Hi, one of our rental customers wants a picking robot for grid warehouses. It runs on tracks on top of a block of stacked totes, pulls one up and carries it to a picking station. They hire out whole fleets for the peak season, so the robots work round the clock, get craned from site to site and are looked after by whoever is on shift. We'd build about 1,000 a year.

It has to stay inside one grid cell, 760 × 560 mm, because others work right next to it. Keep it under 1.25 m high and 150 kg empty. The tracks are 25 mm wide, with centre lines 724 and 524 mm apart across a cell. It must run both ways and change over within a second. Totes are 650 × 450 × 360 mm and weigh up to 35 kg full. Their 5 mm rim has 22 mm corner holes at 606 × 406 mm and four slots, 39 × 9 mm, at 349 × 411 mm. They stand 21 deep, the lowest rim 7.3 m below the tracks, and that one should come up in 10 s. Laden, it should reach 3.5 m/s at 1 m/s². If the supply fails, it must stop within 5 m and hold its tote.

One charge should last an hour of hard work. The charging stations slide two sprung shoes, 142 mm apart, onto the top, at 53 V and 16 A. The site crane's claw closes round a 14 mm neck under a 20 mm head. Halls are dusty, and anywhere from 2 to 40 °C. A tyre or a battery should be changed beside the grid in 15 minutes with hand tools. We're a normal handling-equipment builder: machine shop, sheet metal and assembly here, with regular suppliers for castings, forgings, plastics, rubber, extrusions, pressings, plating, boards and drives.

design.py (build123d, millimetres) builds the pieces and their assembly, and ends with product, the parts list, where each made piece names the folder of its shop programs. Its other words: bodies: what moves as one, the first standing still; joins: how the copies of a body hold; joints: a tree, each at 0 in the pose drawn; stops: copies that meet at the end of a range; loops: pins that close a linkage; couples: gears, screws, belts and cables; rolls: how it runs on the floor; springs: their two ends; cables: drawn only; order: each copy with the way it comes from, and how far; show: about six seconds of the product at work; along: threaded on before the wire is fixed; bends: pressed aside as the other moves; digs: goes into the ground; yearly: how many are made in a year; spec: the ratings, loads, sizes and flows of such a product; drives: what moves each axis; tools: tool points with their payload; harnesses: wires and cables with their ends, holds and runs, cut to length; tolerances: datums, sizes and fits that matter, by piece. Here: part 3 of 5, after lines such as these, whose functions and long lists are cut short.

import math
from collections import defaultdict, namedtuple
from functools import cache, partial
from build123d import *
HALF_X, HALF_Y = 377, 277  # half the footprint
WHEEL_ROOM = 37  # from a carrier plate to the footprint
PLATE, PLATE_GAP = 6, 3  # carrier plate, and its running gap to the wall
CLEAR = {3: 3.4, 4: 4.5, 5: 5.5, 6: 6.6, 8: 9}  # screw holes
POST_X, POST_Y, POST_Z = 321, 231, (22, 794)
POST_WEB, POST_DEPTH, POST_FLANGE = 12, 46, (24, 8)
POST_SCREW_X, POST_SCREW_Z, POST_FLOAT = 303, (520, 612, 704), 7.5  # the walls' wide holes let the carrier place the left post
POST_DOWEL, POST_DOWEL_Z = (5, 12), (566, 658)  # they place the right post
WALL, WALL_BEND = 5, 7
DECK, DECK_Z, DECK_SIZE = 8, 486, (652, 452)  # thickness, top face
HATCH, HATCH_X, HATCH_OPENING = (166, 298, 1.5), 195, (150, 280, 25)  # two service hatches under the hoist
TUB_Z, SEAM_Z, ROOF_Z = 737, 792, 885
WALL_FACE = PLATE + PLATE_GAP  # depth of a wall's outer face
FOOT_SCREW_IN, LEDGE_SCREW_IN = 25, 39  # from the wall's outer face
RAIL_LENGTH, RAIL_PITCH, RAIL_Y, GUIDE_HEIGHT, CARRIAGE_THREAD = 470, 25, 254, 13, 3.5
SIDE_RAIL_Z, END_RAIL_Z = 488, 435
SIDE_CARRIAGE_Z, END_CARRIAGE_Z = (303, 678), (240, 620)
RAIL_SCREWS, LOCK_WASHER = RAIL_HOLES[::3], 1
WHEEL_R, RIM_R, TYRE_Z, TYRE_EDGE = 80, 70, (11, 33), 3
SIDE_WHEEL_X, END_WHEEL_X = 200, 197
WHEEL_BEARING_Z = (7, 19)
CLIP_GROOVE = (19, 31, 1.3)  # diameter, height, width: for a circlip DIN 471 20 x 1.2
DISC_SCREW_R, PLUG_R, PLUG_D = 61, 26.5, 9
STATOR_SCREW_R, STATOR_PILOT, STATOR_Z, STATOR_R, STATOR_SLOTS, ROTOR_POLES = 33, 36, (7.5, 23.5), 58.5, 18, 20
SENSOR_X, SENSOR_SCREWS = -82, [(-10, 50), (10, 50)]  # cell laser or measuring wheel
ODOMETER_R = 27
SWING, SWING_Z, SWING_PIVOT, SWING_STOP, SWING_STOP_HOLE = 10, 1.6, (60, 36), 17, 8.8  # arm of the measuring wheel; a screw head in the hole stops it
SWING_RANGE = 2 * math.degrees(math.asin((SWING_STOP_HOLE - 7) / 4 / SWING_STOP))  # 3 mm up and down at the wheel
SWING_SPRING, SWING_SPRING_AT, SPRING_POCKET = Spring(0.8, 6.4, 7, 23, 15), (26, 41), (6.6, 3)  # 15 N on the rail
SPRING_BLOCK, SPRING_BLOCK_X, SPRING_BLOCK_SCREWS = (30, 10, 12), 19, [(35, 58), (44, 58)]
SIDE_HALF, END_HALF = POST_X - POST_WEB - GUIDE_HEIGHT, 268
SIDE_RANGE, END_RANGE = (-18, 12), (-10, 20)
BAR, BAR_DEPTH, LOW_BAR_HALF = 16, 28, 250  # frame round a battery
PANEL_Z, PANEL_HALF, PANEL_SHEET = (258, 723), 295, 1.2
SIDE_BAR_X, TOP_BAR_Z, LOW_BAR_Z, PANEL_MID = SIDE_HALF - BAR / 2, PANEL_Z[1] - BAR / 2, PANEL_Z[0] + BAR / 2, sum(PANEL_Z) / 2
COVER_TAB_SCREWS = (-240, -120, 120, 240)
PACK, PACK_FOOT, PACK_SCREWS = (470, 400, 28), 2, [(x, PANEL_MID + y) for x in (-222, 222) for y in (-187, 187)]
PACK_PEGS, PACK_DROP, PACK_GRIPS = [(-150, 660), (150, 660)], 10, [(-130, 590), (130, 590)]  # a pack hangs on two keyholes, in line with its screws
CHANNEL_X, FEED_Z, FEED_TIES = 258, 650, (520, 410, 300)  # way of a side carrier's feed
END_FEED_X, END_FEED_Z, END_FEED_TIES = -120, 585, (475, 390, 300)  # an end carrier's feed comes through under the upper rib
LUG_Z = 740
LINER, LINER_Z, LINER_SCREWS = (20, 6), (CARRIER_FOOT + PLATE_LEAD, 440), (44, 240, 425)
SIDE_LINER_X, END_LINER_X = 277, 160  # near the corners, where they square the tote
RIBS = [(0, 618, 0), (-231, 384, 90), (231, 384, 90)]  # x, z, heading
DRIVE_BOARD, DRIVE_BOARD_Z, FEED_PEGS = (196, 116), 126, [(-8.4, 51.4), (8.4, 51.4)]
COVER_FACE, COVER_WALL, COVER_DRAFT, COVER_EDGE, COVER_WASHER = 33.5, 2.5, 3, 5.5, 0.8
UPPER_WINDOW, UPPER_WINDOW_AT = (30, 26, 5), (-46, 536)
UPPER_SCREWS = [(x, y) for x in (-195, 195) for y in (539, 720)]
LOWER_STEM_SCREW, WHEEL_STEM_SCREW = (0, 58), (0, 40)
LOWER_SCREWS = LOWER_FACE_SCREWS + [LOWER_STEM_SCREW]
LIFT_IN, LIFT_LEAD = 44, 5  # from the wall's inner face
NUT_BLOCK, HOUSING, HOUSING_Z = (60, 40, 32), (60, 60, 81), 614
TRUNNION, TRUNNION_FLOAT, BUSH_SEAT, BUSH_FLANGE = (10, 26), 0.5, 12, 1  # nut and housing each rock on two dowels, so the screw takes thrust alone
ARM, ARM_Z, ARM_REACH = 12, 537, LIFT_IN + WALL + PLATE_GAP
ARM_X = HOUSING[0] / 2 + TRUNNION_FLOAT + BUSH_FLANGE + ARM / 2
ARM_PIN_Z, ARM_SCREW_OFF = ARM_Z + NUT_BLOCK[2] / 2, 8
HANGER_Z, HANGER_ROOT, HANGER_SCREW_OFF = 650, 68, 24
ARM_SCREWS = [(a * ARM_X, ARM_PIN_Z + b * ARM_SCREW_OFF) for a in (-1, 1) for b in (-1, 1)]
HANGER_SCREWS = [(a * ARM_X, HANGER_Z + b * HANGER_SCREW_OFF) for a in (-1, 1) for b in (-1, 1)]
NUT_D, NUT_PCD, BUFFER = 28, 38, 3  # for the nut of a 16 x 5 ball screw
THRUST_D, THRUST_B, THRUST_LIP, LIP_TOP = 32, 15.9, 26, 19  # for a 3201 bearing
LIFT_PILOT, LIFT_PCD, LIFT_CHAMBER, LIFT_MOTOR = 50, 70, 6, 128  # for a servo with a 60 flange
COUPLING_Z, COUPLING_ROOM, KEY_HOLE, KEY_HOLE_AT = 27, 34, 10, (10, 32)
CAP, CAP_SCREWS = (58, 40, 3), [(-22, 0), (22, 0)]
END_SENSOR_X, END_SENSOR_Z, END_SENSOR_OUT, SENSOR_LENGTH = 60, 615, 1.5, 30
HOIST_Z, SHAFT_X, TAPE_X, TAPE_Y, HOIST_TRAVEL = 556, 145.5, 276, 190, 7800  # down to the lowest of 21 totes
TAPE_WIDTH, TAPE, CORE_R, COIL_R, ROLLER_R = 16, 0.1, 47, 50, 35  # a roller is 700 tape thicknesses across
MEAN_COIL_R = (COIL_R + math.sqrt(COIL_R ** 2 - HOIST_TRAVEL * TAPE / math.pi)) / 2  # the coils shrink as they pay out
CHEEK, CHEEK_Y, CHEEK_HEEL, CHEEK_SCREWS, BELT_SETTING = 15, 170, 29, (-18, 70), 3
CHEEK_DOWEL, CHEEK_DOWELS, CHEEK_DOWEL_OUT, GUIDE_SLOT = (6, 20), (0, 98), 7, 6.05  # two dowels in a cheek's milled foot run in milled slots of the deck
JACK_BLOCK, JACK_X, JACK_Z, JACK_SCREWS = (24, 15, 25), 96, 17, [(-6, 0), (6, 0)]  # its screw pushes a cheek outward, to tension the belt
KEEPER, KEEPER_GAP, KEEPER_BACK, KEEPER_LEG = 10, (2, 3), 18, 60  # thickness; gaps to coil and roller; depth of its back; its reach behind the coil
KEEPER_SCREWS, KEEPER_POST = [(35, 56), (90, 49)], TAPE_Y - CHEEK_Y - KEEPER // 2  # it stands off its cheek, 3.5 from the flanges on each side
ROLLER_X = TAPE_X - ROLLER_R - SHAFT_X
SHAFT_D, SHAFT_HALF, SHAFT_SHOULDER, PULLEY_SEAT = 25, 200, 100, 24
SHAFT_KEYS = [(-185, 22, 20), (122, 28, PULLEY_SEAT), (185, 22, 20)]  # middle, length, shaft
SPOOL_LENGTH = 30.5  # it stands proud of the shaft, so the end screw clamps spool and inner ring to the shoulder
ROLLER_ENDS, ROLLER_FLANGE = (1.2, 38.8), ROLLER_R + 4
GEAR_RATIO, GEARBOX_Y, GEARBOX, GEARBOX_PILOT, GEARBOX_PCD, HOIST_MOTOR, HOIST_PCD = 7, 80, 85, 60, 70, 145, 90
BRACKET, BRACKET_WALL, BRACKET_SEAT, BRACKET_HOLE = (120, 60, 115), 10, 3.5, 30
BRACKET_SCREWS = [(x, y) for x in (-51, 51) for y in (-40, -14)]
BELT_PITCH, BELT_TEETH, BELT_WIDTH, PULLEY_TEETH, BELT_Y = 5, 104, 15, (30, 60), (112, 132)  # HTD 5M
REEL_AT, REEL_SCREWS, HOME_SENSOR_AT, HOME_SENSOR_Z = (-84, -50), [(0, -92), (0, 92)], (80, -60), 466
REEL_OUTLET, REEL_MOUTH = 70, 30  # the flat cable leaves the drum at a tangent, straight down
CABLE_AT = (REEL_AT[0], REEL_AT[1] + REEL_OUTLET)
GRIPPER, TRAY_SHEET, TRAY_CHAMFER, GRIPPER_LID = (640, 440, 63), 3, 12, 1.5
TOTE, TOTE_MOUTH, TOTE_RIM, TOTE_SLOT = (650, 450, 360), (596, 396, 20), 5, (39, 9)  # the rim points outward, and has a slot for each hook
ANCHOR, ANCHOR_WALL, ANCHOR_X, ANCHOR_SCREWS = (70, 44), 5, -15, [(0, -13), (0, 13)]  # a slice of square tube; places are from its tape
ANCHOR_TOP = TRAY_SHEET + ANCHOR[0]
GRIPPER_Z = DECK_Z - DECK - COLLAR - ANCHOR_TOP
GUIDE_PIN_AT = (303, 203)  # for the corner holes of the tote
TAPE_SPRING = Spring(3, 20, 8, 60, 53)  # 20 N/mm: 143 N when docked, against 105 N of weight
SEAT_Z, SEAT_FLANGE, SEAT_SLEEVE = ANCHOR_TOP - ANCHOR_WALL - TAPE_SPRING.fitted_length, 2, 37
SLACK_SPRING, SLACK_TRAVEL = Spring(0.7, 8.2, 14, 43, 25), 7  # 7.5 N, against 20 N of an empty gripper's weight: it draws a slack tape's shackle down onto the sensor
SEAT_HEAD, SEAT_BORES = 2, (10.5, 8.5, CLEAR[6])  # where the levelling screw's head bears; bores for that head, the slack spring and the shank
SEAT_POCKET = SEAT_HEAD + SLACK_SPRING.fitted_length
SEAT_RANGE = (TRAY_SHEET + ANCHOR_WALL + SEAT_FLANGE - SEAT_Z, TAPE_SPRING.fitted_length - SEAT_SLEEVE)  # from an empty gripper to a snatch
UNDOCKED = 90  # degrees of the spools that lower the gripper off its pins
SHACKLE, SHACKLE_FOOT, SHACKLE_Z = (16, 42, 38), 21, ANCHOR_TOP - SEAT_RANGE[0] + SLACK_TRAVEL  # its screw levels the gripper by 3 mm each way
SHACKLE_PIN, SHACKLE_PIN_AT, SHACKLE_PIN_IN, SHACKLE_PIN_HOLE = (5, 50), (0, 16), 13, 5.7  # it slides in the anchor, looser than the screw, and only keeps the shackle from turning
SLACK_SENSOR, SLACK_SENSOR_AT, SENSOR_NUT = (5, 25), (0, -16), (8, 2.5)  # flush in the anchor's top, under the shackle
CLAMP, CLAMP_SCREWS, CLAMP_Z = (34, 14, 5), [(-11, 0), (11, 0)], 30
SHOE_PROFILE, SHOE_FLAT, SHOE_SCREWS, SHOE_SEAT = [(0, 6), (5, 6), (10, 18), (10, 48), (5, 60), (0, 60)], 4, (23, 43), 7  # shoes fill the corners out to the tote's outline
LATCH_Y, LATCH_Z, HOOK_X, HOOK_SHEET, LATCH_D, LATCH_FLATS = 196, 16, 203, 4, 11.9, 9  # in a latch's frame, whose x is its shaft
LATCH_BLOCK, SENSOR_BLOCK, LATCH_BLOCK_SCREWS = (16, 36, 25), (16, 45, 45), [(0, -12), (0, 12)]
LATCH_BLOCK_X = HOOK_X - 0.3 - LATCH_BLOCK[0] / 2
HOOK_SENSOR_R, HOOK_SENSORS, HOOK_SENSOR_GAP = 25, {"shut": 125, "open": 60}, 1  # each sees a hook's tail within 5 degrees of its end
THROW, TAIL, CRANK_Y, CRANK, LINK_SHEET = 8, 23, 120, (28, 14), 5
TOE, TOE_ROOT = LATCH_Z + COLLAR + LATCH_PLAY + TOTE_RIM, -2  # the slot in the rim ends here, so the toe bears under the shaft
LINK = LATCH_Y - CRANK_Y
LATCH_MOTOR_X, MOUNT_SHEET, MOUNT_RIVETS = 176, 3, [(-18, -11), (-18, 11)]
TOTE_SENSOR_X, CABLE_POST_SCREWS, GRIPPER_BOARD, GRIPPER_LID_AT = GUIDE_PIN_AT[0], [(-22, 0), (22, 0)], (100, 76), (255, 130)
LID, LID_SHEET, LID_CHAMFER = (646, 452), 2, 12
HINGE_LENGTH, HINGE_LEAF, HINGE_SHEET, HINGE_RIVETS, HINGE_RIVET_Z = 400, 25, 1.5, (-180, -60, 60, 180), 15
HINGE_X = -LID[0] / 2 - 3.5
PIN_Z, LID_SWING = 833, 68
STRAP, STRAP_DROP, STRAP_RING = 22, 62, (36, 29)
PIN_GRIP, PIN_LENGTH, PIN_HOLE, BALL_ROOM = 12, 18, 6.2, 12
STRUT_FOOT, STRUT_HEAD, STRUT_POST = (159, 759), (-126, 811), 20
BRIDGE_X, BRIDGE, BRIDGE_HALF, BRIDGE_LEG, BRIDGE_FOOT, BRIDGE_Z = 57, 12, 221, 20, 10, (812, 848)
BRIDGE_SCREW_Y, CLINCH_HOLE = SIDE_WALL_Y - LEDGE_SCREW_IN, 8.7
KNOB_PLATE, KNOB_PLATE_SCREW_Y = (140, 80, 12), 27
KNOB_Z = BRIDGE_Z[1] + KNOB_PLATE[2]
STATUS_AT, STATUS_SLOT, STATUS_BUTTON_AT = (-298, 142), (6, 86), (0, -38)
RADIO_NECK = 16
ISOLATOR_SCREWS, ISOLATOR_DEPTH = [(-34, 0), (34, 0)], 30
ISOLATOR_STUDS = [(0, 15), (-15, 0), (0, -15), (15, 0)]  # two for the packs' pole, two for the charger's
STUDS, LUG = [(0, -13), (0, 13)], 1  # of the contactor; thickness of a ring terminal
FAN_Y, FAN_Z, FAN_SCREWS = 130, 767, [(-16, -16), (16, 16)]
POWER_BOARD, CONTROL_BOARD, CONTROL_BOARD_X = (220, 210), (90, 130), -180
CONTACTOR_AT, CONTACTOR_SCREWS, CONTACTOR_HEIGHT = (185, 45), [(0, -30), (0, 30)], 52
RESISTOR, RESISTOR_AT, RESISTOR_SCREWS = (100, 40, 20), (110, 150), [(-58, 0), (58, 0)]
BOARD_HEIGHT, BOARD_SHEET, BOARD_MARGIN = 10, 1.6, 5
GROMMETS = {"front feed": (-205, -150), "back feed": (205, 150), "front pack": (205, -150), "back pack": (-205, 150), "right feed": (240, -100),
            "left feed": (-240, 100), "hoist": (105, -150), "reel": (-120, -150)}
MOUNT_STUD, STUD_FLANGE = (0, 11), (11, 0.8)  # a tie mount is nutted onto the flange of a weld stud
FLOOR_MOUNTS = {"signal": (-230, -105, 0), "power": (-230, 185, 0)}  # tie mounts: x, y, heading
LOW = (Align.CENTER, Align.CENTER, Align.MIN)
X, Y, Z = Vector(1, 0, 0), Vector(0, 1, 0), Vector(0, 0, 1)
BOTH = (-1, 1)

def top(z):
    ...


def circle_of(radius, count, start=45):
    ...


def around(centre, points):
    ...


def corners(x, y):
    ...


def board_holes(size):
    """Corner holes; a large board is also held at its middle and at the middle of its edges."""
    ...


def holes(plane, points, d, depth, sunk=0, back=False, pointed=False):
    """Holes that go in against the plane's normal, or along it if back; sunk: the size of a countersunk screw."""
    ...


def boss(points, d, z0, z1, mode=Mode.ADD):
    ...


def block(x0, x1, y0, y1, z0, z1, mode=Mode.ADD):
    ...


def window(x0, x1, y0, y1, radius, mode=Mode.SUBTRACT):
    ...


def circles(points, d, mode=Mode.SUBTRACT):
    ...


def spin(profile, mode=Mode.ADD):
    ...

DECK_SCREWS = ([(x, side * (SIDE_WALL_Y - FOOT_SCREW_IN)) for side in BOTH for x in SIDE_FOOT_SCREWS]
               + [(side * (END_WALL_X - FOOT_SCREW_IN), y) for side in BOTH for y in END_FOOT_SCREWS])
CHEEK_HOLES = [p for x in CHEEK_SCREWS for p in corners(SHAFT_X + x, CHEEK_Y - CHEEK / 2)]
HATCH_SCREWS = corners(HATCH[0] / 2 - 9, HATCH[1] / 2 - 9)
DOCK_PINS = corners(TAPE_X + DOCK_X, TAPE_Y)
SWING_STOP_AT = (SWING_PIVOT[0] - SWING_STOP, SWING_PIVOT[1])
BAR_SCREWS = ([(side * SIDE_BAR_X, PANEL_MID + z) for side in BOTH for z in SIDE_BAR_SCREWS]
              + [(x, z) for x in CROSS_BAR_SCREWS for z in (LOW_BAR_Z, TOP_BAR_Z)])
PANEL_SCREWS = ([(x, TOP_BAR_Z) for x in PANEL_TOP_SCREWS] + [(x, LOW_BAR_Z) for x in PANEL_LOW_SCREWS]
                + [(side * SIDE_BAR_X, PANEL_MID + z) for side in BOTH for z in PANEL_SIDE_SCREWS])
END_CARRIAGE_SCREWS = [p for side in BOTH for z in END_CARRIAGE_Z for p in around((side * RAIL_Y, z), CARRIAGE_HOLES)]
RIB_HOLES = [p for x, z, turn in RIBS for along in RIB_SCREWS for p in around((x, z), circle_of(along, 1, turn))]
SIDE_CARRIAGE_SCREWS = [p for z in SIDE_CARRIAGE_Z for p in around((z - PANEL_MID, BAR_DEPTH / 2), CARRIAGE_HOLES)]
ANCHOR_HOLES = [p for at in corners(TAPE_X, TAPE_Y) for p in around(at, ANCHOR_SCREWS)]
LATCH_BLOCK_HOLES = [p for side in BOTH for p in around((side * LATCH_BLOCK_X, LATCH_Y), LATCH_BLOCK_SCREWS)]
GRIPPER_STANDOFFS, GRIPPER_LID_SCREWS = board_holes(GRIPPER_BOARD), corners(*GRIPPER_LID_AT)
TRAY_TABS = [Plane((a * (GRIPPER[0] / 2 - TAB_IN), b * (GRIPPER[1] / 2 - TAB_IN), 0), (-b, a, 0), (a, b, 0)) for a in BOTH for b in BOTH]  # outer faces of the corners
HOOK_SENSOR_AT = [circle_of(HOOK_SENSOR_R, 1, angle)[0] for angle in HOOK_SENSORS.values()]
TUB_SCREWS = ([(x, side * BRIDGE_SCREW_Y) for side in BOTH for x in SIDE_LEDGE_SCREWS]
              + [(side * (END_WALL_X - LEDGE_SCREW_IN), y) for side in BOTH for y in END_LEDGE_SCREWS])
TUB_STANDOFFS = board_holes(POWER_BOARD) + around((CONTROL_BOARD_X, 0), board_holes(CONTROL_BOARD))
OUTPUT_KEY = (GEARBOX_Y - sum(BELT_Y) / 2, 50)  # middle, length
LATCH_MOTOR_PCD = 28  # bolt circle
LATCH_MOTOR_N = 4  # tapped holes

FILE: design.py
def make_tote():
    """A moulded grid tote, open to its full inside width."""
    length, width, height = TOTE
    with BuildPart() as tote:
        with BuildSketch():
            RectangleRounded(TOTE_MOUTH[0] + 5, TOTE_MOUTH[1] + 5, TOTE_MOUTH[2] + 2.5)
        extrude(amount=height, dir=-Z, taper=1)
        with BuildSketch():  # ribs
            with Locations(*[(side * x, 0) for side in BOTH for x in (50, 145, 210, 270)]):
                Rectangle(2.5, width)
            with GridLocations(0, 100, 1, 4):
                Rectangle(length, 2.5)
        extrude(amount=-height)
        for z, thick in ((0, TOTE_RIM), (-60, 3), (3 - height, 3)):
            with BuildSketch(top(z)):
                RectangleRounded(length, width, 20)
            extrude(amount=-thick)
        with BuildSketch():
            RectangleRounded(*TOTE_MOUTH)
        extrude(amount=height - 3, dir=-Z, taper=1, mode=Mode.SUBTRACT)
        with BuildSketch():
            circles(corners(*GUIDE_PIN_AT), 22, Mode.ADD)
            with Locations(*corners(LATCH_Y + TOE_ROOT - TOTE_SLOT[0] / 2, HOOK_X + HOOK_SHEET / 2 + 0.5)):
                Rectangle(*TOTE_SLOT)
        extrude(amount=-TOTE_RIM, mode=Mode.SUBTRACT)
    return tote.part


def make_hinge_leaf(side):
    """A leaf of the piano hinge, along y; the lower one (side -1) has the pin."""
    with BuildPart() as leaf:
        block(2, 2 + HINGE_SHEET, -HINGE_LENGTH / 2, HINGE_LENGTH / 2, side * 3.2, side * HINGE_LEAF)
        with Locations(*[(0, y + side * 10, 0) for y in range(20 - HINGE_LENGTH // 2, HINGE_LENGTH // 2, 40)]):
            Cylinder(3.2, 19.8, rotation=(90, 0, 0))
            with Locations((2 + HINGE_SHEET / 2, 0, side * 2)):
                Box(HINGE_SHEET, 19.8, 3)
        Cylinder(1.5 if side < 0 else 1.55, HINGE_LENGTH - 0.2, rotation=(90, 0, 0), mode=Mode.ADD if side < 0 else Mode.SUBTRACT)
        holes(Plane.YZ.offset(2), [(y, side * HINGE_RIVET_Z) for y in HINGE_RIVETS], 4.1, HINGE_SHEET, back=True)
    return leaf.part


def strut_length(swing):
    head = Vector(STRUT_HEAD[0] - HINGE_X, STRUT_HEAD[1] - SEAM_Z).rotate(Axis.Z, swing) + Vector(HINGE_X, SEAM_Z)
    return (head - Vector(STRUT_FOOT)).length


STRUT_STROKE, STRUT_GLAND = strut_length(LID_SWING) - strut_length(0), 45


def strut_eye(z):
    with Locations((0, 0, z)):
        Cylinder(8, 10, rotation=(90, 0, 0))
        Cylinder(4.05, 10, rotation=(90, 0, 0), mode=Mode.SUBTRACT)


def make_strut_rod():
    piston = STRUT_GLAND + STRUT_STROKE
    with BuildPart() as rod:
        spin([(0, 5), (4, 5), (4, piston), (7.95, piston), (7.95, piston + 8), (0, piston + 8)])
        strut_eye(0)
    return rod.part


def make_strut_tube():
    end = strut_length(0)
    with BuildPart() as tube:
        spin([(4.05, end - 262), (9, end - 262), (9, end - 20), (4, end - 20), (4, end - 5), (0, end - 5), (0, end - 25), (8, end - 25), (8, STRUT_GLAND),
              (4.05, STRUT_GLAND)])
        strut_eye(end)
    return tube.part


def make_lid_pin():
    with BuildPart() as pin:
        spin([(0, -PIN_LENGTH), (2, -PIN_LENGTH), (3, 1 - PIN_LENGTH), (3, 0), (7, 0), (7, 3), (5, 3), (5, 5), (7, 5), (6, 7), (0, 7)])
    return pin.part


def make_pull_strap():
    with BuildPart() as strap:
        with BuildSketch(top(3)):
            window(-STRAP / 2, STRAP / 2, -STRAP_DROP, 0, 0, Mode.ADD)
            Circle(STRAP / 2)
            circles([(0, 0)], 10)
            circles([(0, -STRAP_DROP)], STRAP_RING[0], Mode.ADD)
            circles([(0, -STRAP_DROP)], STRAP_RING[1])
        extrude(amount=2)
    return strap.part


def panel_device(above, neck=22, below=14):
    with BuildPart() as device:
        spin([(0, -below), (neck / 2, -below), (neck / 2, 0), *above])
    return device.part


def make_lamp_base():
    return panel_device([(26, 0), (26, 10), (0, 10)])


def make_lamp_dome():
    with BuildPart() as dome:
        spin([(0, 10), (27, 10), (27, 46, 25), (0, 46)])
    return dome.part


def make_button_body():
    return panel_device([(14.5, 0), (14.5, 12), (0, 12)], below=40)


def make_button_head(d):
    with BuildPart() as head:
        spin([(0, 12), (10, 12), (10, 17), (d / 2, 19), (d / 2, 30, 3), (0, 30)])
    return head.part


def make_isolator():
    with BuildPart() as switch:
        spin([(0, -ISOLATOR_DEPTH), (25, -ISOLATOR_DEPTH), (25, 0), (43, 0), (43, 6), (28, 6), (24, 14), (22, 30), (0, 30)])
        with BuildSketch(top(22)):
            SlotOverall(64, 20)
        extrude(amount=22, taper=5)
        boss(ISOLATOR_STUDS, 6, -ISOLATOR_DEPTH - 9, -ISOLATOR_DEPTH)
        holes(top(6), ISOLATOR_SCREWS, CLEAR[5], 6)
    return switch.part


def make_radio():
    with BuildPart() as radio:
        with BuildSketch():
            RectangleRounded(124, 54, 4)
        extrude(amount=37, taper=2)
        fillet(radio.faces().sort_by(Axis.Z)[-1].edges(), 2)
        boss([(0, 0)], 22, -RADIO_NECK, 0)
    return radio.part


def make_status_strip():
    width, length = STATUS_SLOT
    with BuildPart() as strip:
        with BuildSketch():
            RectangleRounded(width, length, 1)
        extrude(amount=-12)
        with BuildSketch(top(0), top(-LID_SHEET - 0.8)):  # bezel and catch
            RectangleRounded(width + 1, length + 1, 1.5)
        extrude(amount=0.8)
        boss([(0, y) for y in range(-24, 37, 12)], 4, 0, 1.4)  # lamps
        boss([STATUS_BUTTON_AT], 4, -8, 1, Mode.SUBTRACT)  # guides the button's stem, and keeps its collar
        boss([STATUS_BUTTON_AT], 5, -10, -8, Mode.SUBTRACT)
    return strip.part


def make_status_button():
    with BuildPart() as button:
        spin([(0, -10), (2.5, -10), (2.5, -8), (2, -8), (2, 5), (5, 5), (5, 12, 2), (0, 12)])
    return button.part


def make_rod_aerial():
    ribs = [p for z in (46, 51, 56) for p in ((7, z), (7.8, z + 1), (7.8, z + 2), (7, z + 3))]
    return panel_device([(6, 0), (5, 4), (5, 38), *ribs, (7, 160, 5), (0, 160)], 8, 10)


def make_whip_aerial():
    return panel_device([(10, 0), (10, 6), (8, 6), (8, 8), (9, 8), (7, 20), (3, 48), (2.5, 220, 2), (0, 220)], 8, 10)


def make_whip_ground_plane():
    with BuildPart() as disc:
        spin([(8, 6), (52, 6), (52, 8), (8, 8)])
    return disc.part


def make_fan():
    with BuildPart() as fan:
        with BuildSketch():
            RectangleRounded(40, 40, 3)
            Circle(19, mode=Mode.SUBTRACT)
            Circle(10)
            with PolarLocations(14.5, 7):
                Rectangle(11.5, 1.5, rotation=25)
            circles(corners(16, 16), CLEAR[3])
        extrude(amount=10)
    return fan.part

def make_brake_resistor():
    with BuildPart() as resistor:
        Box(*RESISTOR, align=LOW)
        Box(RESISTOR[0] + 30, RESISTOR[1], 3, align=LOW)
        holes(top(3), RESISTOR_SCREWS, CLEAR[4], 3)
    return resistor.part


def make_contactor():
    with BuildPart() as contactor:
        with BuildSketch():
            SlotOverall(74, 16, rotation=90)
        extrude(amount=4)
        boss([(0, 0)], 46, 0, CONTACTOR_HEIGHT)
        boss(STUDS, 6, CONTACTOR_HEIGHT, CONTACTOR_HEIGHT + 9)
        holes(top(4), CONTACTOR_SCREWS, CLEAR[4], 4)
    return contactor.part


# ---------------------------------------------------------------- putting it together
# Every screw and nut that bears in metal gets a medium thread locker; those that carry current have a conical spring washer instead.
PLACES, BODIES = defaultdict(list), defaultdict(list, frame=[])
JOINS, JOINTS, STOPS, LOOPS, COUPLES, DRIVES, LINES, SPRINGS = [], [], [], [], [], [], [], []
FOUND = {}


class Bench:
    """A sub-assembly: it places copies in its own frame, gives them to a body, and keeps the order of its steps."""

    def __init__(self, name, frame=Location(), body="frame", steps=None):
        self.name, self.frame, self.body, self.steps = name, frame, body, [] if steps is None else steps

    def at(self, place, body=None):
        """The same bench, worked from another frame."""
        return Bench(self.name, self.frame * place, body or self.body, self.steps)

    def point(self, x=0, y=0, z=0):
        return [round(v, 4) for v in (self.frame * Pos(x, y, z)).position]

    def way(self, direction=Z):
        return [round(v, 6) for v in (self.frame * Pos(direction)).position - self.frame.position]

    def copy(self, piece, place=Location(), body=None):
        PLACES[piece].append(self.frame * place)
        name = f"{piece}-{len(PLACES[piece])}"
        BODIES[body or self.body].append(name)
        return name

    def step(self, names, way=Z, travel=40, path=None, **how):
        if path:
            how["path"] = [self.way(move) for move in path]
        self.steps.append({"put": names, **(how or {"from": self.way(way), "travel": travel})})
        return names

    def put(self, piece, place=Location(), way=Z, travel=40, body=None, **how):
        return self.step([self.copy(piece, place, body)], way, travel, **how)[0]

    def row(self, piece, points, z=0, back=False, travel=25, body=None):
        """Screws, nuts or rivets that come in along z, or from behind."""
        return self.step([self.copy(piece, Pos(x, y, z) * Rot(180 * back, 0, 0), body) for x, y in points], -Z if back else Z, travel)

    def take(self, group, way=Z, travel=60, path=None):
        self.steps.append({"group": group.name, "steps": group.steps})
        self.step(["@" + group.name], way, travel, path)

    def joint(self, name, kind, on, at=(0, 0, 0), axis=Z, **more):
        JOINTS.append({"name": name, "type": kind, "on": on, "moves": name, "at": self.point(*at), "axis": self.way(axis), **more})


def join(a, b, how):
    JOINS.append([a, b, how])


def drive(joint, by, rated, peak, speed, brake):
    DRIVES.append({"joint": joint, "by": by, "rated": rated, "peak": peak, "speed": speed, "brake": brake})


FACES = {"front": (0, HALF_Y), "right": (90, HALF_X), "back": (180, HALF_Y), "left": (270, HALF_X)}
SIDES = ("front", "back")
UPRIGHT, FLIP = Rot(90, 0, 0), Rot(180, 0, 0)
ALONG_X = Plane.YZ.location


def face_frame(face):
    turn, half = FACES[face]
    return Rot(0, 0, turn) * Pos(0, WHEEL_ROOM - half, 0) * UPRIGHT


def lift_frame(face):
    turn, half = FACES[face]
    return Rot(0, 0, turn) * Pos(0, WHEEL_ROOM + PLATE + ARM_REACH - half, 0)


def fit_pulley(bench, piece, bore, place, way, body):
    pulley = bench.put(piece, place, way, 120, body)
    bench.at(place * Pos(0, bore / 2 + 6, 14) * Rot(-90, 0, 0)).row("Set screw M5x6", [(0, 0)], body=body)
    return pulley


def tape_point(end, side, x, z, radius, angle):
    return ["frame", [end * (x + radius * math.sin(angle)), side * TAPE_Y, z + radius * math.cos(angle)], [end * math.cos(angle), 0, -math.sin(angle)]]


def fit_hoist(robot):
    """Servo, 7:1 gearbox and two 2:1 belts turn both spool shafts the same way."""
    robot.row("Guide pin", DOCK_PINS, DECK_Z - DECK, back=True)
    robot.row("Button screw M6x20", DOCK_PINS, DECK_Z)
    unit = Bench("hoist drive", Pos(0, GEARBOX_Y, DECK_Z))
    unit.put("Hoist bracket")
    axis = unit.at(Pos(0, 0, HOIST_Z - DECK_Z) * UPRIGHT)
    _, output, sun = axis.step([axis.copy("Gearbox"), axis.copy("Gearbox output", body="hoist output"), axis.copy("Gearbox input", Pos(0, 0, 40.5), "hoist rotor")], Z, 60)
    axis.row("Cap screw M6x20", circle_of(GEARBOX_PCD / 2, 4), -BRACKET_WALL, back=True)
    motor = axis.step([axis.copy("Hoist motor", Pos(0, 0, GEARBOX)), axis.copy("Hoist motor shaft", Pos(0, 0, GEARBOX), "hoist rotor")])
    join(sun, motor[1], "clamp")
    axis.row("Cap screw M5x16", circle_of(HOIST_PCD / 2, 4), GEARBOX + 8)
    axis.put("Key 6x50", Pos(0, 0, OUTPUT_KEY[0]), X, 10, "hoist output")
    small = [fit_pulley(axis, "Motor pulley", 20, Pos(0, 0, GEARBOX_Y - y) * turn, -Z, "hoist output") for y, turn in zip(BELT_Y, (Location(), FLIP))]
    robot.take(unit, Z, 20)
    robot.row("Cap screw M6x18", around((0, GEARBOX_Y), BRACKET_SCREWS), DECK_Z + BRACKET_WALL)
    axis.joint("hoist output", "hinge", "frame", axis=-Z)
    axis.joint("hoist rotor", "hinge", "frame", (0, 0, GEARBOX), -Z)

    large, belts = [], []
    for end, name, belt_y, turn in zip(BOTH, ("left", "right"), BELT_Y, (Location(), FLIP)):
        body = f"{name} spools"
        shaft = Bench(body + " shaft", Pos(end * SHAFT_X, 0, HOIST_Z) * Rot(0, 0, 180) * UPRIGHT, body)
        spindle = shaft.put("Spool shaft")
        shaft.put("Key 8x28", Pos(0, 0, SHAFT_KEYS[1][0]), X, 10)
        large.append(fit_pulley(shaft, "Shaft pulley", PULLEY_SEAT, Pos(0, 0, belt_y) * turn, Z, body))
        for side, where in zip(BOTH, SIDES):
            hand = -side * end
            outboard = Rot(0, 90 - 90 * side, 0) * Pos(0, 0, CHEEK_Y)
            cheek = Bench(f"{name} {where} cheek", shaft.frame * outboard)
            plate = cheek.put("Right cheek" if hand > 0 else "Left cheek")
            ring, inner = cheek.step([cheek.copy("Bearing outer ring", Pos(0, 0, -12)), cheek.copy("Bearing inner ring", Pos(0, 0, -12), body)])
            if hand > 0:
                join(ring, plate, "press")
            join(inner, spindle, "press")
            foot = cheek.at(Plane.XZ.offset(HOIST_Z - DECK_Z).location)
            for dowel in foot.step([foot.copy("Dowel 6x20", Pos(hand * x, -CHEEK / 2, CHEEK_DOWEL_OUT) * FLIP) for x in CHEEK_DOWELS]):
                join(dowel, plate, "press")
            cheek.row("Keeper standoff", [(hand * x, y) for x, y in KEEPER_SCREWS])
            roller = Bench(f"{name} {where} roller unit", cheek.frame * Pos(hand * ROLLER_X, 0, 0), f"{name} {where} roller")
            sleeve = roller.put("Guide roller")
            for z, back in zip(ROLLER_ENDS, (True, False)):
                join(sleeve, *roller.row("Roller bush", [(0, 0)], z, back), "press")
            cheek.take(roller)
            cheek.row("Roller pin", [(hand * ROLLER_X, 0)], travel=60)
            roller.joint(roller.body, "hinge", "frame", (0, 0, TAPE_Y - CHEEK_Y))  # its tape turns it
            shaft.take(cheek, Z * side, 60)
            shaft.put("Key 6x22", Pos(0, 0, side * SHAFT_KEYS[2][0]), X, 10)
            tip = shaft.at(Rot(90 - 90 * side, 0, 0))
            spool = Bench(f"{name} {where} spool", tip.frame * Pos(0, 0, CHEEK_Y), body)
            drum = spool.put("Spool")
            spool.at(ALONG_X).row("Sunk screw M4x10", [(0, TAPE_Y - CHEEK_Y)], CORE_R - 0.22)
            join(spool.put("Tape coil", Pos(0, 0, TAPE_Y - CHEEK_Y - TAPE_WIDTH / 2), in_place="wound"), drum, "linked")
            tip.take(spool)
            tip.put("Shaft washer", Pos(0, 0, CHEEK_Y + SPOOL_LENGTH))
            tip.row("Button screw M8x16", [(0, 0)], CHEEK_Y + SPOOL_LENGTH + 2)
        robot.take(shaft, Z, 20)
        # the endless belt is hung on its shaft before the cheeks go on
        belts.append(robot.put("Hoist belt", Pos(0, belt_y, HOIST_Z) * Rot(0, 0, 90 - 90 * end) * UPRIGHT, in_place="threaded"))
        for side, where in zip(BOTH, SIDES):
            jack = Bench(f"{name} {where} jack", Pos(end * JACK_X, side * (CHEEK_Y - CHEEK / 2), DECK_Z) * Rot(0, 0, 90 + 90 * end))
            jack.put("Jack block")
            push = jack.at(Pos(0, 0, JACK_Z) * ALONG_X)
            push.row("Nut M6", [(0, 0)], JACK_BLOCK[0] / 2)
            push.row("Hexagon screw M6x45", [(0, 0)], JACK_X + CHEEK_HEEL - SHAFT_X + 45, travel=50)
            robot.take(jack, Z, 30)
            robot.at(jack.frame).row("Button screw M5x14", JACK_SCREWS, -DECK, back=True)
        slots = [p for p in CHEEK_HOLES if p[0] * end > 0]
        robot.row("Washer M6", slots, DECK_Z - DECK, back=True)
        robot.row("Cap screw M6x18", slots, DECK_Z - DECK - 1.6, back=True)
        for side, where in zip(BOTH, SIDES):  # the right tapes leave the top of their coils, the left ones the bottom
            lean = math.asin((end * COIL_R - ROLLER_R) / ROLLER_X)
            wrap = [tape_point(end, side, SHAFT_X + ROLLER_X, HOIST_Z, ROLLER_R + 0.6, lean + (math.pi / 2 - lean) * k / 6) for k in range(7)]
            for through in ([tape_point(end, side, SHAFT_X, HOIST_Z, end * (COIL_R + 0.5), lean), *wrap],
                            [wrap[-1], [f"{name} {where} tape end", [*wrap[-1][1][:2], GRIPPER_Z + SHACKLE_Z + CLAMP_Z + CLAMP[1] / 2], [0, 0, -1]]]):
                LINES.append({"d": 1, "finish": "bright steel", "through": through})
            keeper = robot.at(Pos(end * SHAFT_X, side * TAPE_Y, HOIST_Z) * Rot(0, 0, 90 - 90 * end) * UPRIGHT)
            keeper.put("Tape keeper", way=Y, travel=140)
            keeper.row("Button screw M5x16", KEEPER_SCREWS, -side * end * KEEPER / 2, back=side == end)
        shaft.joint(body, "hinge", "frame")
    JOINTS.append({"name": "hoist", "type": "cord", "on": "frame", "moves": "gripper", "at": [0, 0, DECK_Z - DECK], "axis": [0, 0, -1], "range": [0, HOIST_TRAVEL]})
    # four tapes round this axis carry the gripper; the controller reckons depth from the shrinking coils, and the ratio here is their mean
    COUPLES.extend([{"follows": "hoist", "drive": "right spools", "ratio": math.radians(MEAN_COIL_R), "drum": "Tape coil-4"},
                    {"follows": "hoist output", "drive": "right spools", "between": [small[1], large[1]], "belt": belts[1]},
                    {"follows": "left spools", "drive": "hoist output", "between": [large[0], small[0]], "belt": belts[0]},
                    {"follows": "hoist rotor", "drive": "hoist output", "ratio": GEAR_RATIO, "between": [sun, output], "unit": True}])
    next(j for j in JOINTS if j["name"] == "right spools")["range"] = [0, math.degrees(HOIST_TRAVEL / MEAN_COIL_R)]
    drive("right spools", motor, 40, 55, 1285, True)  # for both shafts; the peak is limited in the servo, to spare gearbox and belts
    robot.put("Cable reel", Pos(*REEL_AT, DECK_Z))
    robot.row("Cap screw M5x12", around(REEL_AT, REEL_SCREWS), DECK_Z + 4)
    ends = [[body, [*CABLE_AT, z], [0, 0, -1]] for body, z in (("frame", DECK_Z + REEL_MOUTH), ("gripper", GRIPPER_Z + TRAY_SHEET + GRIPPER[2] + 4))]
    LINES.append({"d": 1.6, "finish": "black rubber", "through": ends})
    FOUND["home sensor"] = robot.put("Home sensor", Pos(*HOME_SENSOR_AT, HOME_SENSOR_Z))
    robot.row("Thin nut M8", [HOME_SENSOR_AT], DECK_Z)


def fit_hatches(robot):
    """They go on once hoist and reel have been plugged in through their openings."""
    for end in BOTH:
        under = robot.at(Pos(end * HATCH_X, 0, DECK_Z - DECK) * FLIP)
        under.put("Deck hatch")
        under.row("Button screw M4x8", HATCH_SCREWS, HATCH[2])


def fit_walls(robot):
    for face in ("right", "left", "front", "back"):
        wall = Bench(f"{face} wall", face_frame(face) * Pos(0, 0, -WALL_FACE))
        FOUND[face, "wall"] = wall.put("Side wall" if face in SIDES else "End wall")
        if face in SIDES:
            for side in BOTH:
                join(wall.put("Clinch nut", Pos(side * BRIDGE_X, TUB_Z - WALL, -LEDGE_SCREW_IN) * UPRIGHT, -Y, 10), FOUND[face, "wall"], "press")
        sensors = [(side * END_SENSOR_X, END_SENSOR_Z) for side in BOTH]
        FOUND[face, "end sensors"] = wall.row("Proximity sensor", sensors, END_SENSOR_OUT, back=True)
        wall.row("Thin nut M8", sensors, -WALL, back=True, travel=30)
        robot.at(wall.frame).take(wall)
    robot.row("Button screw M5x14", DECK_SCREWS, DECK_Z - DECK, back=True)


def fit_posts(carrier, face):
    """Each post gets its rails and its side bar on the bench, where a driver has room; the carrier then sets how far apart the posts stand."""
    side = BOTH[SIDES.index(face)]
    for end, end_face in zip(BOTH, ("left", "right")):
        post = Bench(f"{face} {end_face} post", Pos(end * POST_X, side * POST_Y, 0) * Rot(0, 0, 90 - 90 * end))
        upright = post.put("Right post" if end == side else "Left post")
        for runner, x, turn, middle, heights in ((end_face, 0, 0, END_RAIL_Z, END_CARRIAGE_Z), (face, -POST_WEB, 180, SIDE_RAIL_Z, SIDE_CARRIAGE_Z)):
            seat = post.at(Pos(x, end * side * (RAIL_Y - POST_Y), middle) * Rot(0, 0, turn) * ALONG_X)
            seat.step([seat.copy("Guide rail")] + [seat.copy("Guide carriage", Pos(0, z - middle, 0), f"{runner} lift") for z in heights])
            seat.row("Cap screw M3x10", [(0, y) for y in RAIL_SCREWS], 3.5)
        flat, hand = Bench(post.name, carrier.frame, carrier.body, post.steps), -side * end
        if end == side:
            for dowel in flat.row("Dowel 5x12", [(-POST_SCREW_X, z) for z in POST_DOWEL_Z], POST_DOWEL[1] - WALL_FACE - WALL + 0.5, back=True, body="frame"):
                join(dowel, upright, "press")
        flat.put("Side bar", Pos(hand * SIDE_BAR_X, PANEL_MID, 0) * Rot(0, 0, 90), -X * hand)
        flat.at(Pos(hand * (SIDE_HALF - BAR), PANEL_MID, 0) * ALONG_X).row("Carriage screw M3x20", SIDE_CARRIAGE_SCREWS, back=hand > 0)
        carrier.take(post)


def fit_trunnions(bench, part, piece, z):
    """Two dowels pressed into a part, and a bushed lug on each."""
    lugs = []
    for side in BOTH:
        join(bench.put("Dowel 10x26", Pos(side * (ARM_X + ARM / 2 - TRUNNION[1]), 0, z) * Rot(0, 90 * side, 0), X * side), part, "press")
        lug = Bench(f"{bench.name}, {piece.lower()} {len(lugs) + 1}", bench.frame * Pos(side * ARM_X, 0, z) * ALONG_X, bench.body)
        lugs.append(lug.put(piece))
        join(lugs[-1], *lug.row("Roller bush", [(0, 0)], -side * ARM / 2, back=side > 0), "press")
        bench.take(lug, X * side, 20)
    return lugs


def fit_lift(robot, face):
    """A servo turns a ball screw, whose nut moves the carrier by two arms through the wall. The drive is pinned at both ends, and finds its own line."""
    carrier, turning = f"{face} lift", f"{face} screw"
    travel = SIDE_RANGE if face in SIDES else END_RANGE
    lift = Bench(f"{face} lift drive", lift_frame(face))
    arm_top, head = ARM_Z + NUT_BLOCK[2], lift.at(Pos(0, 0, HOUSING_Z))
    screw, nut = lift.step([head.copy("Ball screw", body=turning), lift.copy("Ball nut", Pos(0, 0, arm_top), carrier)])
    nut_block = lift.put("Nut block", Pos(0, 0, ARM_Z), -Z, 60, carrier)
    lift.row("Cap screw M5x20", circle_of(NUT_PCD / 2, 4), arm_top + 10, body=carrier)
    arms = fit_trunnions(lift.at(Location(), carrier), nut_block, "Lift arm", ARM_PIN_Z)
    for end, z, turn, way in zip(travel, (ARM_Z, arm_top), (Location(), FLIP), (-Z, Z)):
        for side, arm in zip(BOTH, arms):
            buffer = lift.put("Buffer", Pos(side * ARM_X, -LIFT_IN - WALL / 2, z) * turn, way, 10, carrier)
            join(buffer, arm, "glue")
        STOPS.append({"joint": carrier, "at": end, "between": [buffer, FOUND[face, "wall"]]})
    seat = Bench(f"{face} thrust bearing", head.frame)
    housing = seat.put("Lift housing")
    seat.step([seat.copy("Thrust outer ring"), seat.copy("Thrust inner ring", body=turning)], -Z)
    seat.put("Bearing cap", Pos(0, 0, -CAP[2]), -Z)
    seat.row("Button screw M4x10", CAP_SCREWS, -CAP[2], back=True)
    lift.take(seat)
    head.put("Lock nut", Pos(0, 0, THRUST_B), travel=60, body=turning)
    unit = Bench(f"{face} lift motor", head.frame * Pos(0, 0, HOUSING[2]))
    motor = FOUND[face, "lift motor"] = unit.step([unit.copy("Lift motor"), unit.copy("Lift motor shaft", body=turning)])
    coupling = unit.put("Coupling", Pos(0, 0, COUPLING_Z - HOUSING[2]), -Z, body=turning)
    join(coupling, motor[1], "clamp")
    join(coupling, screw, "clamp")
    lift.take(unit)
    head.row("Cap screw M4x16", circle_of(LIFT_PCD / 2, 4), HOUSING[2] + 8)
    fit_trunnions(lift, housing, "Lift hanger", HANGER_Z)
    robot.at(lift.frame).take(lift, path=[Y * 9, Z * 260])
    robot.at(face_frame(face)).row("Sunk screw M5x16", HANGER_SCREWS, -WALL_FACE)
    robot.at(face_frame(face)).joint(carrier, "slide", "frame", (0, ARM_Z, 0), Y, range=list(travel))
    head.joint(turning, "hinge", "frame")
    COUPLES.append({"follows": turning, "drive": carrier, "ratio": -360 / LIFT_LEAD, "between": [screw, nut], "unit": True})
    drive(carrier, motor, 1430, 2200, 250, True)  # the peak is limited in the servo, to spare arm and wall


def fit_wheel(carrier, name, x):
    """A hub motor: the stator stands on the carrier, the magnets turn with the wheel."""
    wheel = Bench(name + " unit", carrier.frame * Pos(x, WHEEL_R, 0), carrier.body)
    seat = wheel.put("Stator hub")
    axle = wheel.put("Wheel axle", way=-Z, travel=45)
    join(axle, seat, "press")
    stack, FOUND[name], _ = wheel.step([wheel.copy(piece) for piece in ("Stator stack", "Stator windings", "Stator sensors")])
    join(stack, seat, "glue")
    join(FOUND[name], seat, "glue")
    rim = Bench(name + " rim", wheel.frame, name)
    hub = rim.put("Wheel hub")
    FOUND[name, "tyre"] = rim.put("Tyre", in_place="poured")  # pressed and cured on the hub in its mould
    join(FOUND[name, "tyre"], hub, "overmould")
    magnets = rim.put("Magnet ring", way=-Z)
    join(magnets, hub, "glue")
    join(rim.put("Encoder ring", Pos(0, 0, 27.5), -Z), hub, "glue")
    for z in WHEEL_BEARING_Z:
        ring, _ = rim.step([rim.copy("Bearing outer ring", Pos(0, 0, z)), rim.copy("Bearing inner ring", Pos(0, 0, z), carrier.body)])
        join(ring, hub, "press")
    wheel.take(rim)
    join(wheel.put("Circlip", Pos(0, 0, CLIP_GROOVE[1]), travel=10), axle, "snap")
    outside = wheel.at(Location(), name)
    disc = outside.put("Wheel disc")
    outside.row("Sunk screw M4x10", circle_of(DISC_SCREW_R, 4), WHEEL_ROOM - 0.5)
    join(outside.put("Blanking plug", Pos(PLUG_R, 0, TYRE_Z[1])), disc, "press")
    carrier.take(wheel)
    carrier.row("Sunk screw M5x16", around((x, WHEEL_R), circle_of(STATOR_SCREW_R, 4)), -PLATE, back=True)
    wheel.joint(name, "hinge", carrier.body, (0, 0, sum(TYRE_Z) / 2), Z if carrier.body in ("back lift", "left lift") else -Z)
    drive(name, [stack, magnets], 5, 13, 2880, False)


def fit_odometer(sensor, face):
    """The encoder rides on an arm, which a spring presses toward the rail."""
    arm = Bench(f"{face} odometer", sensor.frame, f"{face} odometer arm")
    lever = arm.put("Swing arm", Pos(0, 0, SWING_Z))
    spindle = arm.at(Pos(0, ODOMETER_R, 0) * Rot(0, 0, -90), f"{face} measuring wheel")
    FOUND[face, "sensor"], _ = arm.step([arm.copy("Odometer"), spindle.copy("Odometer shaft", Pos(0, 0, 16) * FLIP)])
    arm.row("Button screw M3x12", SENSOR_SCREWS, 16)
    spindle.put("Measuring wheel")
    FOUND[spindle.body, "tyre"] = spindle.put("Measuring tyre", Pos(0, 0, 22.5))
    spindle.at(ALONG_X).row("Set screw M4x6", [(0, 30)], 9)
    stop, = sensor.row("Cap screw M4x6", [SWING_STOP_AT])
    sensor.row("Washer M6", [SWING_PIVOT])
    sensor.take(arm)
    sensor.row("Shoulder screw 6x12", [SWING_PIVOT])
    upright = sensor.at(Pos(*SWING_SPRING_AT, SWING_Z + SWING / 2) * Rot(-90, 0, 0))
    spring = upright.put("Swing spring", travel=5)
    sensor.put("Spring block", path=[Y * 4, Z * 30])
    sensor.row("Button screw M3x16", SPRING_BLOCK_SCREWS, SPRING_BLOCK[2])
    arm.joint(arm.body, "hinge", sensor.body, (*SWING_PIVOT, SWING_Z + SWING / 2), -Z, range=[-SWING_RANGE, SWING_RANGE])  # it drops to its stop when the carrier is raised
    spindle.joint(spindle.body, "hinge", arm.body, (0, 0, 22.5))
    STOPS.extend({"joint": arm.body, "at": side * SWING_RANGE, "between": [lever, stop]} for side in BOTH)
    SPRINGS.append({"copy": spring, "from": [arm.body, upright.point()], "to": [sensor.body, upright.point(z=SWING_SPRING.fitted_length)]})


def fit_carrier(robot, face):
    long = face in SIDES
    carrier = Bench(f"{face} carrier", face_frame(face), f"{face} lift")
    FOUND[face, "plate"] = carrier.put("Side carrier" if long else "End carrier")
    if not long:
        carrier.step([carrier.copy("Carrier rib", Pos(x, z, 0) * Rot(0, 0, turn)) for x, z, turn in RIBS])
        carrier.row("Sunk screw M5x16", RIB_HOLES, -PLATE, back=True)
    for name, x in (("feed", -CHANNEL_X), ("pack", CHANNEL_X)) if long else (("feed", END_FEED_X),):
        FOUND[face, name, "sill"] = carrier.put("Carrier grommet", Pos(x, FEED_Z if long else END_FEED_Z, -PLATE))
        join(FOUND[face, name, "sill"], FOUND[face, "plate"], "snap")
    for side, letter in zip(BOTH, "AB"):
        fit_wheel(carrier, f"{face} wheel {letter}", side * (SIDE_WHEEL_X if long else END_WHEEL_X))
    sensor = carrier.at(Pos(SENSOR_X, 0, 0))
    if face in ("front", "left"):
        FOUND[face, "sensor"] = sensor.put("Cell laser")
        sensor.row("Button screw M3x20", SENSOR_SCREWS, 16)
    else:
        fit_odometer(sensor, face)
    posts = around((0, DRIVE_BOARD_Z), board_holes(DRIVE_BOARD))
    carrier.row("Standoff M3x6", posts)
    FOUND[face, "board"] = carrier.put("Drive board", Pos(0, DRIVE_BOARD_Z, 6))
    FOUND[face, "wired"] = carrier.row("Button screw M3x6", posts, 6 + BOARD_SHEET)[0]
    if long:
        fit_posts(carrier, face)
        carrier.put("Top bar", Pos(0, TOP_BAR_Z, 0))
        carrier.put("Low bar", Pos(0, LOW_BAR_Z, 0))
        carrier.row("Sunk screw M5x16", BAR_SCREWS, -PLATE, back=True)
        carrier.put("Carrier lug", Pos(0, LUG_Z, 0) * Rot(0, 0, 8))
        carrier.row("Button screw M6x10", [(0, LUG_Z)], HOOK_SHEET)
    for x in (side * (SIDE_LINER_X if long else END_LINER_X) for side in BOTH):
        carrier.put("Cavity guide", Pos(x, 0, -PLATE) * Rot(0, 180, 0), -Z)
        carrier.row("Sunk screw M4x12", [(x, z) for z in LINER_SCREWS], -PLATE - LINER[1], back=True)
    fitted = robot.at(carrier.frame, carrier.body)
    fitted.take(carrier)
    if long:  # the dowelled post is tightened first, and the other where the carrier holds it
        screws, inside = [(side * POST_SCREW_X, z) for side in BOTH for z in POST_SCREW_Z], -WALL_FACE - 2 * WALL
        fitted.row("Washer M6", screws, inside, back=True, travel=10, body="frame")
        fitted.row("Cap screw M6x20", screws, inside - 1.6, back=True, travel=22, body="frame")
    else:
        fitted.row("Carriage screw M3x10", END_CARRIAGE_SCREWS)
    fitted.row("Sunk screw M6x20", ARM_SCREWS)
    if not long:
        fitted.put("Carrier lug", Pos(*UPPER_WINDOW_AT, 0) * Rot(0, 0, -65))
        fitted.row("Cap screw M6x10", [UPPER_WINDOW_AT], HOOK_SHEET)


def fit_latch(half, name):
    """A gearmotor's crank goes from dead centre to dead centre, and rocks a shaft with two hooks. Two sensors prove them shut or open, and home the motor."""
    hooks, crank_body, link_body = f"{name} hooks", f"{name} latch", f"{name} link"
    unit = Bench(crank_body + " unit", half.frame, "gripper")
    unit.put("Motor mount", Pos(LATCH_MOTOR_X, CRANK_Y, TRAY_SHEET))
    spindle = unit.at(Pos(LATCH_MOTOR_X, CRANK_Y, LATCH_Z + TAIL) * ALONG_X)
    FOUND[name, "latch motor"], *motor = spindle.step([spindle.copy("Latch motor"), spindle.copy("Latch gearbox"), spindle.copy("Latch motor shaft", body=crank_body)], -Z)
    spindle.row("Button screw M3x8", circle_of(LATCH_MOTOR_PCD / 2, LATCH_MOTOR_N), MOUNT_SHEET)
    face = HOOK_X - LINK_SHEET - 1 - LATCH_MOTOR_X
    spindle.put("Latch crank", Pos(0, 0, face - CRANK[1]), body=crank_body)
    spindle.at(ALONG_X).row("Set screw M4x10", [(0, face - CRANK[1] / 2)], 13, body=crank_body)
    spindle.put("Latch link", Pos(LINK / 2 - THROW, 0, face + 0.5), body=link_body)
    spindle.row("Link pin", [(-THROW, 0)], face, body=crank_body)
    rocker = Bench(hooks + " unit", half.frame * Pos(0, LATCH_Y, 0), "gripper")
    axis = rocker.at(Pos(0, 0, LATCH_Z) * ALONG_X, hooks)
    axis.put("Latch shaft")
    for side, bearing in zip(BOTH, ("Sensor block", "Latch block")):
        rocker.put(bearing, Pos(side * LATCH_BLOCK_X, 0, TRAY_SHEET), X * side)
        axis.put("Latch hook", Pos(0, 0, side * (HOOK_X + HOOK_SHEET / 2) - HOOK_SHEET / 2), Z * side)
        axis.row("Hook washer", [(0, 0)], side * (HOOK_X + HOOK_SHEET), back=side < 0)
        axis.row("Button screw M4x10", [(0, 0)], side * (HOOK_X + HOOK_SHEET + 1.2), back=side < 0)
    FOUND[name, "hook sensors"] = axis.row("Proximity sensor", HOOK_SENSOR_AT, HOOK_SENSOR_GAP - HOOK_X, body="gripper"), axis
    axis.row("Thin nut M8", HOOK_SENSOR_AT, SENSOR_BLOCK[0] / 2 - LATCH_BLOCK_X, body="gripper")
    unit.take(rocker, Y)
    spindle.row("Link pin", [(LINK - THROW, 0)], HOOK_X - LATCH_MOTOR_X, back=True, body=hooks)
    spindle.row("Nut M4", [(LINK - THROW, 0)], HOOK_X + HOOK_SHEET - LATCH_MOTOR_X, body=hooks)
    half.take(unit, Z, 90)
    half.row("Button screw M4x12", LATCH_BLOCK_HOLES, back=True)
    half.row("Rivet 4x6", around((LATCH_MOTOR_X, CRANK_Y), MOUNT_RIVETS), back=True)
    spindle.joint(crank_body, "hinge", "gripper", range=[0, 180])
    spindle.joint(link_body, "hinge", crank_body, (-THROW, 0, face + 3))
    axis.joint(hooks, "hinge", "gripper")
    LOOPS.append({"between": [link_body, hooks], "at": spindle.point(LINK - THROW, 0, face + 3), "axis": spindle.way()})
    drive(crank_body, motor, 1.5, 1.5, 660, False)  # its bridge limits the current to the rated one


def fit_anchor(gripper, name, x, y):
    """A tape pulls on its anchor through a levelling screw and a spring, which shares the load and softens a snatch.
    Its pull is sensed here, at its lower end, so that neither depth nor the tape's own weight counts."""
    anchor = Bench(f"{name} tape anchor", gripper.frame * Pos(x, y, 0) * Rot(0, 0, 180 * (x < 0)), "gripper")
    tube = anchor.put("Tape anchor")
    FOUND[name, "slack sensor"] = anchor.put("Slack sensor", Pos(*SLACK_SENSOR_AT, ANCHOR_TOP) * FLIP), tube, anchor
    anchor.put("Sensor nut M5", Pos(*SLACK_SENSOR_AT, ANCHOR_TOP - ANCHOR_WALL) * FLIP, path=[-Z * 25, -Y * 30])
    pack = Bench(f"{name} tape spring", anchor.frame * Pos(0, 0, SEAT_Z), f"{name} spring seat")
    seat = pack.put("Spring seat")
    spring = pack.put("Tape spring", body="gripper")
    anchor.take(pack, Y)
    end = Bench(f"{name} shackle", anchor.frame, f"{name} tape end")
    shackle = end.put("Tape shackle", Pos(0, 0, SHACKLE_Z))
    join(end.put("Dowel 5x50", Pos(*SHACKLE_PIN_AT, SHACKLE_Z + SHACKLE_PIN_IN) * FLIP, -Z), shackle, "press")
    anchor.take(end)
    feeler = anchor.put("Slack spring", Pos(0, 0, SEAT_Z + SEAT_HEAD), -Z, 50, pack.body)
    screw, = anchor.row("Levelling screw", [(0, 0)], SEAT_Z + SEAT_HEAD, back=True, travel=100, body=end.body)
    gripper.take(anchor, Z, 70)
    anchor.joint(pack.body, "slide", "gripper", (0, 0, SEAT_Z), range=list(SEAT_RANGE), after={"right spools": UNDOCKED})
    anchor.joint(end.body, "slide", pack.body, (0, 0, SEAT_Z + SEAT_POCKET), range=[-SLACK_TRAVEL, 0], after={"right spools": UNDOCKED, pack.body: SEAT_RANGE[0]})
    STOPS.extend({"joint": pack.body, "at": at, "between": [seat, tube]} for at in SEAT_RANGE)
    STOPS.extend([{"joint": end.body, "at": -SLACK_TRAVEL, "between": [shackle, tube]}, {"joint": end.body, "at": 0, "between": [screw, seat]}])
    SPRINGS.extend([{"copy": spring, "from": [pack.body, pack.point()], "to": ["gripper", pack.point(z=TAPE_SPRING.fitted_length)]},
                    {"copy": feeler, "from": [end.body, pack.point(z=SEAT_HEAD)], "to": [pack.body, pack.point(z=SEAT_POCKET)]}])
    return end

def fit_gripper(robot):
    gripper = Bench("gripper unit", Pos(0, 0, GRIPPER_Z), "gripper")
    floor = gripper.put("Gripper tray")
    for post in gripper.row("Clinch standoff", GRIPPER_STANDOFFS):
        join(post, floor, "press")
    for tab in TRAY_TABS:
        corner = gripper.at(tab.location)
        corner.put("Corner shoe", Pos(0, 0, SHOE_FLAT) * Rot(-90, 0, 180))
        corner.row("Cap screw M4x10", [(0, z) for z in SHOE_SCREWS], SHOE_SEAT)
    gripper.row("Guide pin", corners(*GUIDE_PIN_AT), back=True)
    gripper.row("Button screw M6x16", corners(*GUIDE_PIN_AT), TRAY_SHEET)
    for turn, name in ((180, "left"), (0, "right")):
        half = gripper.at(Rot(0, 0, turn))
        fit_latch(half.at(Rot(0, 0, -90)), name)
        FOUND[name, "tote sensor"] = half.put("Tote sensor", Pos(TOTE_SENSOR_X, 0, -4))
        half.row("Thin nut M8", [(TOTE_SENSOR_X, 0)], TRAY_SHEET, travel=30)
        half.row("Thin nut M8", [(TOTE_SENSOR_X, 0)], back=True)
    ends = [fit_anchor(gripper, f"{name} {where}", end * TAPE_X, side * TAPE_Y) for end, name in zip(BOTH, ("left", "right")) for side, where in zip(BOTH, SIDES)]
    gripper.row("Button screw M5x8", ANCHOR_HOLES, back=True)
    gripper.put("Cable post", Pos(*CABLE_AT, TRAY_SHEET))
    gripper.row("Button screw M4x12", around(CABLE_AT, CABLE_POST_SCREWS), back=True)
    gripper.row("Pillar M4x60", GRIPPER_LID_SCREWS, TRAY_SHEET)
    gripper.row("Button screw M4x10", GRIPPER_LID_SCREWS, back=True)
    gripper.put("Gripper board", Pos(0, 0, BOARD_HEIGHT))
    FOUND["gripper wired"] = gripper.row("Button screw M3x6", GRIPPER_STANDOFFS, BOARD_HEIGHT + BOARD_SHEET)[0]
    gripper.put("Gripper lid", Pos(0, 0, GRIPPER[2]), travel=70)
    gripper.row("Button screw M4x8", GRIPPER_LID_SCREWS, GRIPPER[2] + GRIPPER_LID)
    # the tapes are paid out to a bench under the robot and clamped there; the hoist draws the gripper in, and it is levelled from below
    for end in ends:
        jaw = Bench(gripper.name, end.frame * Pos(0, 0, SHACKLE_Z + CLAMP_Z) * ALONG_X, end.body, gripper.steps)
        jaw.put("Tape clamp", travel=10)
        jaw.row("Cap screw M4x12", CLAMP_SCREWS, CLAMP[2])
    robot.take(gripper, -Z, 520)


def fit_tie_mounts(seats, sheet, where):
    """All studs are welded before any plastic goes in."""
    for seat in seats.values():
        join(sheet, seat.put("Weld stud", Pos(*MOUNT_STUD, 0)), "weld")
    for name, seat in seats.items():
        FOUND[name, where] = seat.put("Tie mount")
        seat.row("Nut M4", [MOUNT_STUD], 2)


def fit_strut_post(bench, x, z):
    skirt = bench.at(Pos(x, LID[1] / 2, z) * Rot(-90, 0, 0))
    skirt.put("Strut post")
    skirt.row("Strut washer", [(0, 0)], -LID_SHEET, back=True)
    skirt.row("Button screw M6x12", [(0, 0)], -LID_SHEET - 2, back=True)


def fit_tub(robot):
    tub = Bench("electronics tub", Pos(0, 0, TUB_Z))
    floor = tub.put("Tub")
    fit_tie_mounts({name: tub.at(Pos(x, y, LID_SHEET) * Rot(0, 0, turn)) for name, (x, y, turn) in FLOOR_MOUNTS.items()}, floor, "floor")
    for post in tub.row("Clinch standoff", TUB_STANDOFFS):
        join(post, floor, "press")
    for name, at in GROMMETS.items():
        FOUND[name, "grommet"] = tub.put("Small grommet" if name == "reel" else "Grommet", Pos(*at, 0))
        join(FOUND[name, "grommet"], floor, "snap")
    for side in BOTH:
        vent = tub.at(Pos(LID[0] / 2, side * FAN_Y, FAN_Z - TUB_Z) * ALONG_X)
        vent.put("Fan", Pos(0, 0, -LID_SHEET - 10), -Z, 10)
        vent.row("Button screw M3x16", FAN_SCREWS)
        vent.row("Nut M3", FAN_SCREWS, -LID_SHEET - 10, back=True, travel=10)
    fit_strut_post(tub, STRUT_FOOT[0], STRUT_FOOT[1] - TUB_Z)
    tub.put("Contactor", Pos(*CONTACTOR_AT, LID_SHEET))
    tub.row("Button screw M4x10", around(CONTACTOR_AT, CONTACTOR_SCREWS), back=True)
    tub.row("Nut M4", around(CONTACTOR_AT, CONTACTOR_SCREWS), LID_SHEET + 4)
    tub.put("Brake resistor", Pos(*RESISTOR_AT, LID_SHEET))
    tub.row("Button screw M4x10", around(RESISTOR_AT, RESISTOR_SCREWS), back=True)
    tub.row("Nut M4", around(RESISTOR_AT, RESISTOR_SCREWS), LID_SHEET + 3)
    tub.put("Power board", Pos(0, 0, BOARD_HEIGHT))
    tub.put("Control board", Pos(CONTROL_BOARD_X, 0, BOARD_HEIGHT))
    tub.row("Button screw M3x6", TUB_STANDOFFS, BOARD_HEIGHT + BOARD_SHEET)
    robot.take(tub, Z, 100)
    FOUND["body wired"] = robot.row("Button screw M5x8", TUB_SCREWS, TUB_Z + LID_SHEET)[0]
    robot.row("Terminal nut M6", around(CONTACTOR_AT, STUDS), TUB_Z + LID_SHEET + CONTACTOR_HEIGHT + LUG)


def fit_pack(robot, face):
    """The packs come last, when all wiring is closed and the isolator is off."""
    carrier = robot.at(face_frame(face), f"{face} lift")
    carrier.row("Shoulder screw 6x12", PACK_PEGS)
    FOUND[face, "pack"] = carrier.put("Battery pack", path=[Y * PACK_DROP, Z * 60])
    FOUND[face, "pack fitted"] = carrier.row("Cap screw M5x16", PACK_SCREWS, 10, travel=35)[0]


def fit_lifting_beam(robot):
    beam = Bench("lifting beam")
    beam.put("Knob plate", Pos(0, 0, BRIDGE_Z[1]))
    beam.put("Lifting knob", Pos(0, 0, KNOB_Z))
    beam.row("Nut M16", [(0, 0)], BRIDGE_Z[1], back=True)
    beam.step([beam.copy("Bridge", Pos(side * BRIDGE_X, 0, 0) * ALONG_X) for side in BOTH], -Z)
    beam.row("Cap screw M6x25", corners(BRIDGE_X, KNOB_PLATE_SCREW_Y), KNOB_Z, travel=30)
    robot.take(beam, Z, 120)
    for side in BOTH:  # dropped in from the side, and driven through the hole above
        screws = [robot.copy("Cap screw M6x25", Pos(side * BRIDGE_X, end * BRIDGE_SCREW_Y, TUB_Z + LID_SHEET + BRIDGE_FOOT)) for end in BOTH]
        FOUND["lid wired"] = robot.step(screws, path=[Z * 27, X * 20 * side, Z * 240])[0]


def screw_cover(bench, points, z=COVER_FACE):
    """Rubber washers take up the scatter of a formed wall."""
    bench.row("Cover washer", points, z)
    bench.row("Button screw M4x10", points, z + COVER_WASHER)


def fit_covers(robot, face):
    carrier = robot.at(face_frame(face), f"{face} lift")
    if face in SIDES:
        flat = BAR_DEPTH + PANEL_SHEET
        carrier.put("Battery panel")
        carrier.row("Button screw M4x8", PANEL_SCREWS, flat)
        carrier.row("Standoff M4x31", [WHEEL_STEM_SCREW])
        carrier.put(f"{face.title()} wheel cover")
        screw_cover(carrier, [(x, LOW_BAR_Z) for x in COVER_TAB_SCREWS], flat + COVER_WALL)
        screw_cover(carrier, [WHEEL_STEM_SCREW])
    else:
        carrier.row("Standoff M4x31", LOWER_SCREWS)
        carrier.put(f"{face.title()} lower cover", travel=60)
        screw_cover(carrier, LOWER_SCREWS)
        fixed = robot.at(face_frame(face))
        fixed.row("Standoff M4x40", UPPER_SCREWS, -WALL_FACE)
        fixed.put("Upper cover")
        screw_cover(fixed, UPPER_SCREWS)
